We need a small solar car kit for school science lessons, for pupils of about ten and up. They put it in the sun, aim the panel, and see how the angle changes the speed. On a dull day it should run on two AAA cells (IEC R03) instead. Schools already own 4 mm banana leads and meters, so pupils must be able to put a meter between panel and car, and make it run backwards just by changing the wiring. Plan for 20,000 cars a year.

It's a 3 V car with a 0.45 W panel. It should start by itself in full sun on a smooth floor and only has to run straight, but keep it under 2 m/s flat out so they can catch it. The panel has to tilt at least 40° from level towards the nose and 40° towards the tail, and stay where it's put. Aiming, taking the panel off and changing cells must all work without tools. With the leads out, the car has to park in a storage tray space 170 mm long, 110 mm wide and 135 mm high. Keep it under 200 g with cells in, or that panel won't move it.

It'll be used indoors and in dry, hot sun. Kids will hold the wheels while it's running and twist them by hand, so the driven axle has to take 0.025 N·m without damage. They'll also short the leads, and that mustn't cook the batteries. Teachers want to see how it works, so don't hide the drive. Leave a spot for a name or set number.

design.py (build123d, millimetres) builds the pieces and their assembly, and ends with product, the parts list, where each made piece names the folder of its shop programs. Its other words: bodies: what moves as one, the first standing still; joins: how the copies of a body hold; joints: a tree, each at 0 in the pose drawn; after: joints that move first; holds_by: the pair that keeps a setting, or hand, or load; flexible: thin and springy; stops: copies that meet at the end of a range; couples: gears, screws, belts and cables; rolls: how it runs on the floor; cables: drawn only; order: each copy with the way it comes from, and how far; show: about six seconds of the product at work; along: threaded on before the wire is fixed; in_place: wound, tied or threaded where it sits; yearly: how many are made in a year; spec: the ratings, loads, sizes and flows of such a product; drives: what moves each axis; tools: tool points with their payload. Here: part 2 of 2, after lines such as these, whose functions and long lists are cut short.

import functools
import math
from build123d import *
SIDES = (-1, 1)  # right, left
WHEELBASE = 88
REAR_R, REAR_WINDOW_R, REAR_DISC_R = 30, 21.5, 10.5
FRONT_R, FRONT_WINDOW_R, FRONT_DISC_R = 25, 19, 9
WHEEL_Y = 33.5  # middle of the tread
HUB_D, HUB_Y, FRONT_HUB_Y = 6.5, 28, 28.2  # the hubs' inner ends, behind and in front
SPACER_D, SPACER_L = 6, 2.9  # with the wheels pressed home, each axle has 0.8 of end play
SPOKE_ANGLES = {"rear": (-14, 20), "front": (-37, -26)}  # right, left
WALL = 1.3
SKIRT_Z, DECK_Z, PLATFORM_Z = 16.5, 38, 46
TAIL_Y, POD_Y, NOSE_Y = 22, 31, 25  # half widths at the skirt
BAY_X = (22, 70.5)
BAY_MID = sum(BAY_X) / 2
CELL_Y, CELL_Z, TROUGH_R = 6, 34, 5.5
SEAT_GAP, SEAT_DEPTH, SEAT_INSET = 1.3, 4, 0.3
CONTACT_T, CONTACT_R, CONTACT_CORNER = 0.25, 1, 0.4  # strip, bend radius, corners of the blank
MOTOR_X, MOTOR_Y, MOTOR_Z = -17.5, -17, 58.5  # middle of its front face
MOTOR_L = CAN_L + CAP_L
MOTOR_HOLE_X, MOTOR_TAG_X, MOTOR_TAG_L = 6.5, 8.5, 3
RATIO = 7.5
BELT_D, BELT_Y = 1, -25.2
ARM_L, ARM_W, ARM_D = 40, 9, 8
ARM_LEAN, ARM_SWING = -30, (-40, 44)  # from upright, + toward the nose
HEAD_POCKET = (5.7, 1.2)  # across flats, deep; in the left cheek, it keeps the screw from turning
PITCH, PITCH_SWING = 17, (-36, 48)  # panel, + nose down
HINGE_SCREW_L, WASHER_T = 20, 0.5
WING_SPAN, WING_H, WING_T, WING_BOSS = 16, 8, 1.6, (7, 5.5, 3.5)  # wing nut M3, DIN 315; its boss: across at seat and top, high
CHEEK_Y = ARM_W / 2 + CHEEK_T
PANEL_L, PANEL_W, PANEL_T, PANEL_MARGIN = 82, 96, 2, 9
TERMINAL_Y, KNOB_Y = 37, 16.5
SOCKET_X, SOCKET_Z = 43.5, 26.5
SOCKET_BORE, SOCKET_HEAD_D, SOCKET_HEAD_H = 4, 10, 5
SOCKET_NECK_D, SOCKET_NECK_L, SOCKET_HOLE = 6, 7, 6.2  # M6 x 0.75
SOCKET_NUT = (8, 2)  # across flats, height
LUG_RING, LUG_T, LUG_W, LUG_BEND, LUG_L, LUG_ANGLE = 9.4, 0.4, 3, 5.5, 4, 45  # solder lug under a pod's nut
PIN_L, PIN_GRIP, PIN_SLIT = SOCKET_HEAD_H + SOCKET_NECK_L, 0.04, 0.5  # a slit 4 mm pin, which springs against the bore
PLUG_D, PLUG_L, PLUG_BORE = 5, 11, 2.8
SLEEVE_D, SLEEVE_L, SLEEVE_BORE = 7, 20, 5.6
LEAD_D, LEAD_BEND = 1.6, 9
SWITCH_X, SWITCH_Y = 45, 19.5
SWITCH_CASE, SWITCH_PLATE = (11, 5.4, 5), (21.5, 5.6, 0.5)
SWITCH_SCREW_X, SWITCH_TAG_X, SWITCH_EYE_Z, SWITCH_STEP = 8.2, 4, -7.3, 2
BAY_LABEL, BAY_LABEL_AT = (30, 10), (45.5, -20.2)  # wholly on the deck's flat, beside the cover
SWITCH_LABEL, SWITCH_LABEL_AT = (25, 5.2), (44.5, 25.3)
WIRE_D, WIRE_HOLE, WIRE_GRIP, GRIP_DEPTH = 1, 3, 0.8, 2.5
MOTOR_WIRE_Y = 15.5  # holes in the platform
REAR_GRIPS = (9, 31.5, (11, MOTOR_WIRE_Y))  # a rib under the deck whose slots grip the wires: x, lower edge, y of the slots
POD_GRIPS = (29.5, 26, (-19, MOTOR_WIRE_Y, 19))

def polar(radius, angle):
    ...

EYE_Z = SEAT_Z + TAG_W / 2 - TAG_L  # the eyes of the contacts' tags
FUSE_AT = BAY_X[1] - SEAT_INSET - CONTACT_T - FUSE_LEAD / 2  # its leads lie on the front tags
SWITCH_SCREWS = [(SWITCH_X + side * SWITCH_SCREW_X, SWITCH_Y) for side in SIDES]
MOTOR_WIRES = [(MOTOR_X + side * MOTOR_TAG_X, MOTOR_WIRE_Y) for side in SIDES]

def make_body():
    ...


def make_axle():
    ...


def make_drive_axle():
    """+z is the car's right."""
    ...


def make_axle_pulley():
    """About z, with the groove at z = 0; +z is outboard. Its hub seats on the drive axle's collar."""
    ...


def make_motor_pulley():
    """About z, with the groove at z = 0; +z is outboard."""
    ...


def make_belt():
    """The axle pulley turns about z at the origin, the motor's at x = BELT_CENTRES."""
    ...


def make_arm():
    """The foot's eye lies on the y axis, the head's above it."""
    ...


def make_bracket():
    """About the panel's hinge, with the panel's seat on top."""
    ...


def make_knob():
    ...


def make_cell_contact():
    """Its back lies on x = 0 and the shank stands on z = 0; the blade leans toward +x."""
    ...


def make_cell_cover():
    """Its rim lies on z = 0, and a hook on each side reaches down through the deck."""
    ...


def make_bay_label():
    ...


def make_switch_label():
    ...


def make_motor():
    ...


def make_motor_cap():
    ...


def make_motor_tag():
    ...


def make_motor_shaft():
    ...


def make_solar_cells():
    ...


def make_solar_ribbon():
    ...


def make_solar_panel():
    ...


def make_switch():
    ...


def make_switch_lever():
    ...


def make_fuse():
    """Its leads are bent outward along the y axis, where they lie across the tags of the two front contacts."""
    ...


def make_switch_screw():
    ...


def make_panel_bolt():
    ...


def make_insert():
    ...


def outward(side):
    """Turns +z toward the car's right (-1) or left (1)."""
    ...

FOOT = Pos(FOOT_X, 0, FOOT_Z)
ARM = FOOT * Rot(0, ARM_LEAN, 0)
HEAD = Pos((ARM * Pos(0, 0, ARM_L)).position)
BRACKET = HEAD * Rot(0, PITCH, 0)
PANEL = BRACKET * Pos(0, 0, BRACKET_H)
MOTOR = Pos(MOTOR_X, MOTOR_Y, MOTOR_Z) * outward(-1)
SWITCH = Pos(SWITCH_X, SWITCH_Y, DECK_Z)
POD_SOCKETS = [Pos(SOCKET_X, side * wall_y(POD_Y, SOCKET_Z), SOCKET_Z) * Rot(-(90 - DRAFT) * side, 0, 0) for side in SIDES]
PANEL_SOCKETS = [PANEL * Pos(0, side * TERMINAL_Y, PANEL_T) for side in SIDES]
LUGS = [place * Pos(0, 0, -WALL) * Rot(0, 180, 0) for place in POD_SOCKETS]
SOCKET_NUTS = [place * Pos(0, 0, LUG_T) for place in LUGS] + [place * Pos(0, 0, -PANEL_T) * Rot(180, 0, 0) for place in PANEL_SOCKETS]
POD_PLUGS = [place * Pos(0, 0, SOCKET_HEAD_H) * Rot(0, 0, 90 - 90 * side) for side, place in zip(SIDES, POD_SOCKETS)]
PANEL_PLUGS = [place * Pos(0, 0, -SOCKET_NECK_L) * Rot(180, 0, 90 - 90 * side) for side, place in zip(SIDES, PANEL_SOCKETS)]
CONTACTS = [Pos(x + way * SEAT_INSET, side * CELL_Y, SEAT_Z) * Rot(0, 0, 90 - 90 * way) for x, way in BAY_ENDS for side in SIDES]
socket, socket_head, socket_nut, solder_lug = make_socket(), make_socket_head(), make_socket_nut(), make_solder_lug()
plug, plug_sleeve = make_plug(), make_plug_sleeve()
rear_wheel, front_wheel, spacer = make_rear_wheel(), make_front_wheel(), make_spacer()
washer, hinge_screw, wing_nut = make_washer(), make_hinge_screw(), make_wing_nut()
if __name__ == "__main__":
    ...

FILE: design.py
    knob, insert, panel_bolt = make_knob(), make_insert(), make_panel_bolt()
    cell_contact, switch_screw, motor_tag = make_cell_contact(), make_switch_screw(), make_motor_tag()
    assembly = Compound(children=[
        Location() * make_body(),  # Body-1
        Pos(0, 0, REAR_R) * outward(-1) * make_drive_axle(),  # Drive axle-1
        Pos(WHEELBASE, 0, FRONT_R) * outward(1) * make_axle(),  # Axle-1
        *[Pos(0, side * WHEEL_Y, REAR_R) * outward(side) * Rot(0, 0, a) * rear_wheel for side, a in zip(SIDES, SPOKE_ANGLES["rear"])],  # Rear wheel
        *[Pos(WHEELBASE, side * WHEEL_Y, FRONT_R) * outward(side) * Rot(0, 0, a) * front_wheel for side, a in zip(SIDES, SPOKE_ANGLES["front"])],  # Front wheel
        *[Pos(0, HUB_Y - k * SPACER_L, REAR_R) * outward(1) * spacer for k in (2, 1)],  # Spacer
        *[Pos(WHEELBASE, side * (FRONT_HUB_Y - SPACER_L), FRONT_R) * outward(side) * spacer for side in SIDES],  # Spacer
        Pos(0, BELT_Y, REAR_R) * outward(-1) * make_axle_pulley(),  # Axle pulley-1
        Pos(MOTOR_X, BELT_Y, MOTOR_Z) * outward(-1) * make_motor_pulley(),  # Motor pulley-1
        Pos(0, BELT_Y, REAR_R) * outward(-1) * Rot(0, 0, math.degrees(math.atan2(MOTOR_Z - REAR_R, MOTOR_X))) * make_belt(),  # Belt-1
        MOTOR * make_motor(),  # Motor-1
        MOTOR * make_motor_cap(),  # Motor cap-1
        *[MOTOR * Pos(side * MOTOR_TAG_X, 0, -MOTOR_L) * motor_tag for side in SIDES],  # Motor tag
        MOTOR * make_motor_shaft(),  # Motor shaft-1
        *[place * cell_contact for place in CONTACTS],  # Cell contact
        SWITCH * make_switch(),  # Switch-1
        SWITCH * Pos(-SWITCH_STEP, 0, 0) * make_switch_lever(),  # Switch lever-1
        *[Pos(x, y, DECK_Z + SWITCH_PLATE[2]) * switch_screw for x, y in SWITCH_SCREWS],  # Switch screw
        Pos(FUSE_AT, 0, EYE_Z) * make_fuse(),  # Fuse-1
        Pos(*BAY_LABEL_AT, DECK_Z) * make_bay_label(),  # Bay label-1
        Pos(*SWITCH_LABEL_AT, DECK_Z) * make_switch_label(),  # Switch label-1
        Pos(BAY_MID, 0, DECK_Z) * make_cell_cover(),  # Cell cover-1
        *[place * socket_head for place in (POD_SOCKETS[0], PANEL_SOCKETS[1])],  # Black socket head
        *[place * socket_head for place in (POD_SOCKETS[1], PANEL_SOCKETS[0])],  # Red socket head
        *[place * socket for place in POD_SOCKETS + PANEL_SOCKETS],  # Socket
        *[place * solder_lug for place in LUGS],  # Solder lug
        *[place * socket_nut for place in SOCKET_NUTS],  # Socket nut
        *[place * plug for place in POD_PLUGS + PANEL_PLUGS],  # Plug
        *[place * plug_sleeve for place in (POD_PLUGS[0], PANEL_PLUGS[1])],  # Black plug sleeve
        *[place * plug_sleeve for place in (POD_PLUGS[1], PANEL_PLUGS[0])],  # Red plug sleeve
        ARM * make_arm(),  # Arm-1
        BRACKET * make_bracket(),  # Bracket-1
        *[hinge * Pos(0, CHEEK_Y - HEAD_POCKET[1], 0) * outward(1) * hinge_screw for hinge in (FOOT, BRACKET)],  # Hinge screw
        *[hinge * Pos(0, -CHEEK_Y, 0) * outward(-1) * washer for hinge in (FOOT, BRACKET)],  # Washer
        *[hinge * Pos(0, -CHEEK_Y - WASHER_T, 0) * outward(-1) * Rot(0, 0, 90) * wing_nut for hinge in (FOOT, BRACKET)],  # Wing nut
        PANEL * make_solar_panel(),  # Solar panel-1
        PANEL * make_solar_cells(),  # Solar cells-1
        PANEL * make_solar_ribbon(),  # Solar ribbon-1
        *[PANEL * Pos(0, side * KNOB_Y, -WALL) * Rot(180, 0, 0) * panel_bolt for side in SIDES],  # Panel bolt
        *[PANEL * Pos(0, side * KNOB_Y, PANEL_T) * knob for side in SIDES],  # Knob
        *[PANEL * Pos(0, side * KNOB_Y, PANEL_T) * Rot(180, 0, 0) * insert for side in SIDES],  # Knob insert
    ])

MOTOR_NAME = "small brushed DC motor 140, round can 21 x 25, flat on the rear boss, knurled 2 mm shaft, solar winding, 3 V, 3500 rpm, 22 mA idle, 0.35 A stalled"
PANEL_NAME = "small solar panel 2.5 V 0.45 W, 96 x 82 x 2, epoxy, five cells, with mounting holes"
SOCKET_NAME = "4 mm socket, short, hole 6.2 mm, 10 A, 30 V"
PLUG_NAME = "4 mm banana plug, short slit pin, side screw, 10 A, 30 V"
SWITCH_NAME = "slide switch SPDT on-off-on with mounting ears and detents, 0.5 A 50 V"
MOTOR_RPM, MOTOR_TORQUE, MOTOR_STALL, BELT_EFFICIENCY = 2700, 0.0005, 0.0018, 0.85  # on the cells' 2.4 V; torques in N m
FORWARD, LEFT, RISE = Vector(1, 0, 0), Vector(0, 1, 0), Vector(0, 0, 1)


def on(body, place, point, way):
    """A point of a wire and its direction there, both given in a piece's own coordinates."""
    at = (place * Pos(point)).position
    return [body, list(at), list(((place * Pos(Vector(point) + Vector(way))).position - at).normalized())]


def fixed(point, way):
    return on("frame", Location(), point, way)


def lug_eye(index, way):
    reach, height = polar(LUG_L, LUG_ANGLE)
    return fixed((LUGS[index] * Pos(LUG_BEND + reach, 0, height + LUG_T / 2)).position, way)


def switch_tag(index, way):
    """Wires leave the tags clear of the left socket."""
    return fixed((SWITCH_X + index * SWITCH_TAG_X, SWITCH_Y, DECK_Z + SWITCH_EYE_Z - 0.8), way)


def cell_eye(side, way):
    """The tag of a rear contact: minus on the right, plus on the left."""
    return fixed((BAY_X[0] + SEAT_INSET + CONTACT_T / 2, side * CELL_Y, EYE_Z), way)


def grip(rib, slot):
    x, z, slots = rib
    return fixed((x, slots[slot], z + GRIP_DEPTH - WIRE_D), -FORWARD)


def up_to_motor(index):
    x, y = MOTOR_WIRES[index]
    return [fixed((x, y, PLATFORM_Z - 5), RISE), fixed((x, y, MOTOR_Z - 5), RISE), fixed((x, MOTOR_Y + MOTOR_L + MOTOR_TAG_L, MOTOR_Z), -LEFT)]


def wire(colour, *through):
    return {"d": WIRE_D, "finish": f"{colour} plastic", "through": list(through)}


def plug_lead(side, ahead):
    """From the panel's plug on the other side, across so far ahead of the arm, to the plug in the pod on this side. Only its plugs hold it."""
    start, end = PANEL_PLUGS[side < 0], POD_PLUGS[side > 0]
    tail = POD_Y + SOCKET_HEAD_H + SLEEVE_L
    return {"d": LEAD_D, "finish": "#d9d2c8 plastic", "through": [
        on("panel", start, (0, 0, PLUG_L), RISE), on("panel", start, (0, 0, SLEEVE_L), RISE),
        on("arm", ARM, (-6, -side * (TERMINAL_Y - LEAD_BEND), ARM_L - 2 - LEAD_BEND), (0.3, side, -0.3)),
        on("arm", ARM, (ahead, 0, 0.7 * ARM_L), (0.4, side, -0.2)),
        fixed((SOCKET_X, side * (tail - 8), DECK_Z + 22), (0.1, side, -0.4)),
        fixed((SOCKET_X, side * (tail + LEAD_BEND + 2), SOCKET_Z + LEAD_BEND + 4), -RISE),
        on("frame", end, (0, 0, SLEEVE_L), -RISE), on("frame", end, (0, 0, PLUG_L), -RISE)]}


def put(*copies, way, travel=30):
    return {"put": list(copies), "from": list(way), "travel": travel}


def socket_steps(k, head, out, *behind):
    out = Vector(out)
    return [put(f"Socket-{k}", head, way=out, travel=12),
            *[{"put": [f"{name}-{k}"], "path": [list(out * -SOCKET_NECK_L), list(RISE * -25)]} for name in behind]]


def hinge_steps(k):
    return [put(f"Hinge screw-{k}", way=LEFT, travel=50), *[put(name, way=-LEFT, travel=15) for name in (f"Washer-{k}", f"Wing nut-{k}")]]


NORMAL, ALONG_ARM = Plane(PANEL).z_dir, Plane(ARM).z_dir

product = {
    "name": "Solar teaching car",
    "yearly": 20000,
    "pieces": {
        "Body": {"folder": "body", "material": "ABS", "finish": "#b3d116 plastic"},
        "Rear wheel": {"folder": "rear_wheel", "material": "PP", "finish": "#2b3a82 plastic"},
        "Front wheel": {"folder": "front_wheel", "material": "PP", "finish": "#2b3a82 plastic"},
        "Axle": {"folder": "axle", "material": "cold-heading steel C10C", "finish": "nickel"},
        "Drive axle": {"folder": "drive_axle", "material": "cold-heading steel C10C", "finish": "nickel"},
        "Spacer": {"folder": "spacer", "material": "acetal (POM)", "finish": "white plastic"},
        "Axle pulley": {"folder": "axle_pulley", "material": "acetal (POM)", "finish": "#d98e1c plastic"},
        "Motor pulley": {"folder": "motor_pulley", "material": "acetal (POM)", "finish": "white plastic"},
        "Arm": {"folder": "arm", "material": "PC", "finish": "#ebe9f5 plastic"},
        "Bracket": {"folder": "bracket", "material": "ABS", "finish": "white plastic"},
        "Knob": {"folder": "knob", "material": "ABS", "finish": "black plastic"},
        "Cell contact": {"folder": "cell_contact", "material": "spring steel", "finish": "nickel", "flexible": True},
        "Cell cover": {"folder": "cell_cover", "material": "PP", "finish": "#2b3a82 plastic"},
        "Bay label": {"folder": "bay_label", "material": "PET", "finish": "#b9c6d4 plastic"},
        "Switch label": {"folder": "switch_label", "material": "PET", "finish": "#b9c6d4 plastic"},
        "Belt": {"bought": "round drive belt 1 mm, endless, 138 long, silicone 70 Shore A", "material": "silicone", "finish": "#9c4a22 rubber", "grams": 0.13, "flexible": True},  # stretched 10%; sun and ozone don't crack it
        "Motor": {"bought": MOTOR_NAME, "material": "steel", "finish": "#8a7f62 steel", "grams": 19},
        "Motor cap": {"bought": MOTOR_NAME, "material": "PA6", "finish": "white plastic", "grams": 1.2},
        "Motor tag": {"bought": MOTOR_NAME, "material": "brass, tinned", "finish": "tinned", "grams": 0.02},
        "Motor shaft": {"bought": MOTOR_NAME, "material": "steel", "finish": "steel", "grams": 0.3},
        "Solar panel": {"bought": PANEL_NAME, "material": "fibreglass and epoxy", "finish": "#26282a plastic", "grams": 22.5},
        "Solar cells": {"bought": PANEL_NAME, "material": "silicon", "finish": "#41464f plastic", "grams": 2},
        "Solar ribbon": {"bought": PANEL_NAME, "material": "tinned copper", "finish": "tinned", "grams": 0.4},
        "Black socket head": {"bought": SOCKET_NAME, "material": "PA6", "finish": "black plastic", "grams": 0.3},
        "Red socket head": {"bought": SOCKET_NAME, "material": "PA6", "finish": "#d02a22 plastic", "grams": 0.3},
        "Socket": {"bought": SOCKET_NAME, "material": "brass, nickel-plated", "finish": "nickel", "grams": 1.4,
                   "threads": [{"male": True, "d": SOCKET_NECK_D, "pitch": 0.75, "from": [0, 0, -SOCKET_NECK_L], "to": [0, 0, 0]}]},
        "Solder lug": {"bought": "solder tag M6, short, tail bent up 45 deg", "material": "brass, tinned", "finish": "tinned", "grams": 0.2},
        "Socket nut": {"bought": SOCKET_NAME, "material": "brass, nickel-plated", "finish": "nickel", "grams": 0.46,
                       "threads": [{"male": False, "d": SOCKET_NECK_D, "pitch": 0.75, "from": [0, 0, 0], "to": [0, 0, SOCKET_NUT[1]]}]},
        "Plug": {"bought": PLUG_NAME, "material": "brass, nickel-plated", "finish": "nickel", "grams": 1.7},
        "Black plug sleeve": {"bought": PLUG_NAME, "material": "PP", "finish": "black plastic", "grams": 0.3},
        "Red plug sleeve": {"bought": PLUG_NAME, "material": "PP", "finish": "#d02a22 plastic", "grams": 0.3},
        "Switch": {"bought": SWITCH_NAME, "material": "zinc steel", "finish": "zinc steel", "grams": 1.3},
        "Switch lever": {"bought": SWITCH_NAME, "material": "POM", "finish": "black plastic", "grams": 0.1},
        "Fuse": {"bought": "resettable fuse, radial PTC 7.4 mm, holds 0.4 A, trips at 0.8 A, 60 V", "material": "epoxy and tinned copper", "finish": "#d9b43a plastic", "grams": 0.3},
        "Switch screw": {"bought": "TAPPING 2.2x6.5"},
        "Hinge screw": {"bought": "hexagon head screw with cross recess M3 x 20", "material": "steel", "finish": "zinc steel", "grams": 1.3,
                        "threads": [{"male": True, "d": 3, "pitch": 0.5, "from": [0, 0, -HINGE_SCREW_L], "to": [0, 0, 0]}]},
        "Washer": {"bought": "ISO7089 M3"},
        "Wing nut": {"bought": "wing nut M3, German form, span 16, steel", "material": "mild steel", "finish": "zinc steel", "grams": 1.3,
                     "threads": [{"male": False, "d": 3, "pitch": 0.5, "from": [0, 0, 0], "to": [0, 0, WING_BOSS[2]]}]},
        "Panel bolt": {"bought": "ISO4017 M3x8"},
        "Knob insert": {"bought": "INSERT M3x4"},
    },
    "bodies": {
        "frame": ["Body-1"],
        # The spacers lie loose on their axles and needn't turn with them
        "rear axle": ["Drive axle-1", "Rear wheel-1", "Rear wheel-2", "Axle pulley-1", "Spacer-1", "Spacer-2"],
        "front axle": ["Axle-1", "Front wheel-1", "Front wheel-2", "Spacer-3", "Spacer-4"],
        "rotor": ["Motor shaft-1", "Motor pulley-1"],
        "arm": ["Arm-1"],
        "panel": ["Bracket-1", "Solar panel-1", "Solar cells-1", "Solar ribbon-1", "Black socket head-2", "Red socket head-2", "Black plug sleeve-2", "Red plug sleeve-2",
                  *[f"{name}-{k}" for name in ("Socket", "Socket nut", "Plug") for k in (3, 4)],
                  *[f"{name}-{k}" for name in ("Panel bolt", "Knob", "Knob insert") for k in (1, 2)],
                  *[f"{name}-2" for name in ("Hinge screw", "Washer", "Wing nut")]],
        "selector": ["Switch lever-1"],
    },
    "joins": [
        *[[f"Rear wheel-{k}", "Drive axle-1", "press"] for k in (1, 2)],
        *[[f"Front wheel-{k}", "Axle-1", "press"] for k in (1, 2)],
        ["Axle pulley-1", "Drive axle-1", "press"],
        ["Motor pulley-1", "Motor shaft-1", "press"],
        ["Motor-1", "Body-1", "snap"],
        ["Cell cover-1", "Body-1", "snap"],  # it is pulled off by hand
        *[[f"Cell contact-{k}", "Body-1", "press"] for k in (1, 2, 3, 4)],
        *[["Fuse-1", f"Cell contact-{k}", "solder"] for k in (3, 4)],
        *[[f"Plug-{k}", f"Socket-{k}", "press"] for k in (1, 2, 3, 4)],  # by the spring of the slit pin; it is pulled out by hand
        ["Solar cells-1", "Solar panel-1", "glue"],  # cast in the panel's epoxy by its maker
        ["Bay label-1", "Body-1", "glue"],
        ["Switch label-1", "Body-1", "glue"],
        *[[f"Knob insert-{k}", f"Knob-{k}", "press"] for k in (1, 2)],  # pushed in hot, so that the plastic flows into its knurls
    ],
    "joints": [
        {"name": "rear axle", "type": "hinge", "on": "frame", "moves": "rear axle", "at": [0, 0, REAR_R], "axis": [0, 1, 0]},
        {"name": "front axle", "type": "hinge", "on": "frame", "moves": "front axle", "at": [WHEELBASE, 0, FRONT_R], "axis": [0, 1, 0]},
        {"name": "rotor", "type": "hinge", "on": "frame", "moves": "rotor", "at": [MOTOR_X, MOTOR_Y, MOTOR_Z], "axis": [0, 1, 0]},
        {"name": "arm", "type": "hinge", "on": "frame", "moves": "arm", "at": list(FOOT.position), "axis": [0, 1, 0],
         "range": [a - ARM_LEAN for a in ARM_SWING], "after": {"tilt": -50}, "holds_by": ["Arm-1", "Body-1"]},
        {"name": "tilt", "type": "hinge", "on": "arm", "moves": "panel", "at": list(HEAD.position), "axis": [0, 1, 0],
         "range": [a - PITCH for a in PITCH_SWING], "holds_by": ["Bracket-1", "Arm-1"]},
        {"name": "selector", "type": "slide", "on": "frame", "moves": "selector", "at": list(SWITCH.position), "axis": [1, 0, 0],
         "range": [0, 2 * SWITCH_STEP], "holds_by": ["Switch lever-1", "Switch-1"]},
    ],
    "stops": [
        *[{"joint": "arm", "at": a - ARM_LEAN, "between": ["Arm-1", "Body-1"]} for a in ARM_SWING],
        *[{"joint": "tilt", "at": a - PITCH, "between": ["Bracket-1", "Arm-1"]} for a in PITCH_SWING],
        *[{"joint": "selector", "at": a, "between": ["Switch lever-1", "Switch-1"]} for a in (0, 2 * SWITCH_STEP)],
    ],
    "couples": [{"follows": "rotor", "drive": "rear axle", "between": ["Motor pulley-1", "Axle pulley-1"], "belt": "Belt-1"}],
    "rolls": {"along": [1, 0, 0], "wheels": [["rear axle", "Rear wheel-1"], ["front axle", "Front wheel-1"]], "driven_by": "rear axle"},
    "drives": [{"joint": "rear axle", "by": ["Motor-1", "Motor shaft-1"], "rated": MOTOR_TORQUE * RATIO * BELT_EFFICIENCY,
                "peak": MOTOR_STALL * RATIO * BELT_EFFICIENCY, "speed": MOTOR_RPM * 6 / RATIO, "brake": False}],
    "tools": [{"on": "Body-1", "at": [BAY_MID, 0, CELL_Z], "payload_kg": 0.025}],  # two AAA cells in the bay
    # Sun rail: the panel, 2.5 V 0.18 A (3 V open); its tracks end under the nuts of its two sockets. Two loose plug leads, 180 long, join
    #   these to the pods' sockets, red to red and black to black; a meter goes in series there, and swapped leads reverse the car.
    # Cell rail: two AAA cells in series, put in by the user, 2.4 V (nickel) or 3 V (alkaline), 0.35 A at stall. The fuse is the link
    #   between the two cells, so that every short across the pair passes through it. The car doesn't charge them.
    # Motor: plus from the selector's middle tag, minus from the right rear contact and the black socket.
    # Selector: back, the motor runs on the sockets; middle, off; forward, on the cells. No position joins the cells' plus to the red socket.
    "cables": [
        plug_lead(1, 15),
        plug_lead(-1, 20),
        wire("red", lug_eye(1, (0, -1, 0.6)), switch_tag(-1, (1, -0.1, 0.2))),
        wire("red", switch_tag(0, -LEFT), fixed((41, 15.3, 28.5), (-1, -0.1, -0.2)), grip(POD_GRIPS, 1), grip(REAR_GRIPS, 1), fixed((-3, MOTOR_WIRE_Y, 35), (-1, 0, 0.3)), *up_to_motor(1)),
        wire("red", switch_tag(1, (0, -0.6, -1)), fixed((45, 17, 24.5), (-1, 0, -0.3)), fixed((37, 18, 25.5), (-1, 0.15, 0.3)), grip(POD_GRIPS, 2), fixed((22, 15, 21), (-0.3, -1, -0.7)), cell_eye(1, -LEFT)),
        wire("black", lug_eye(0, (-0.3, 1, 0)), grip(POD_GRIPS, 0), fixed((22, -15, 21), (-0.3, 1, -0.7)), cell_eye(-1, LEFT)),
        wire("black", cell_eye(-1, -FORWARD), fixed((16, 3, 26), (-0.1, 1, 0.8)), grip(REAR_GRIPS, 0), fixed((-15, 12, 35), (-1, 0.2, 0.1)), *up_to_motor(0)),
    ],
    "order": [
        {"put": ["Body-1"]},
        put(*[f"Cell contact-{k}" for k in (1, 2, 3, 4)], way=RISE),
        put("Fuse-1", way=-RISE),
        *socket_steps(1, "Black socket head-1", Plane(POD_SOCKETS[0]).z_dir, "Solder lug", "Socket nut"),
        *socket_steps(2, "Red socket head-1", Plane(POD_SOCKETS[1]).z_dir, "Solder lug", "Socket nut"),
        put("Switch-1", "Switch lever-1", way=RISE),
        put("Switch screw-1", "Switch screw-2", way=RISE),
        put("Bay label-1", "Switch label-1", way=RISE),
        put("Cell cover-1", way=RISE),
        {"group": "motor", "steps": [
            {"put": ["Motor-1", "Motor cap-1", "Motor tag-1", "Motor tag-2", "Motor shaft-1"]},
            put("Motor pulley-1", way=-LEFT, travel=15)]},
        put("@motor", way=RISE),
        put("Arm-1", way=ALONG_ARM),
        *hinge_steps(1),
        {"group": "drive", "steps": [{"put": ["Drive axle-1"]}, put("Axle pulley-1", way=-LEFT, travel=15)]},
        put("@drive", way=-LEFT, travel=75),
        put("Axle-1", way=LEFT, travel=75),
        put("Spacer-1", "Spacer-4", way=LEFT),
        put("Spacer-2", way=LEFT),
        put("Spacer-3", way=-LEFT),
        put("Rear wheel-1", "Front wheel-1", way=-LEFT),
        put("Rear wheel-2", "Front wheel-2", way=LEFT),
        {"put": ["Belt-1"], "in_place": "opened"},  # the endless belt is stretched over the wheel and both rims
        {"group": "knob 1", "steps": [{"put": ["Knob-1"]}, put("Knob insert-1", way=-NORMAL, travel=10)]},
        {"group": "knob 2", "steps": [{"put": ["Knob-2"]}, put("Knob insert-2", way=-NORMAL, travel=10)]},
        {"group": "panel", "steps": [
            {"put": ["Solar panel-1", "Solar cells-1", "Solar ribbon-1"]},
            *socket_steps(3, "Red socket head-2", NORMAL, "Socket nut"),
            *socket_steps(4, "Black socket head-2", NORMAL, "Socket nut"),
            put("Bracket-1", way=-NORMAL),
            put("Panel bolt-1", "Panel bolt-2", way=-NORMAL),
            put("@knob 1", way=NORMAL),
            put("@knob 2", way=NORMAL)]},
        put("@panel", way=ALONG_ARM),
        *hinge_steps(2),
        *[put(f"Plug-{k}", sleeve, way=Plane(place).z_dir, travel=PIN_L + 2) for k, sleeve, place in zip(
            (1, 2, 3, 4), ("Black plug sleeve-1", "Red plug sleeve-1", "Red plug sleeve-2", "Black plug sleeve-2"), POD_PLUGS + PANEL_PLUGS)],
    ],
    "show": [
        {"move": {"arm": 35, "tilt": -45}, "seconds": 1.2},
        {"move": {"arm": 0, "tilt": 15}, "seconds": 1.2},
        {"move": {"tilt": 0}, "seconds": 0.6},
        {"move": {"rear axle": 540}, "seconds": 3, "steady": True},
    ],
    "spec": {"size": [150, 112, 118], "grams": 140, "volts": 3, "watts": 0.45,
             "loads": [{"joint": "rear axle", "newton_metres": 0.025}]},  # twice what the stalled motor gives; belt and wheels slip before that
}
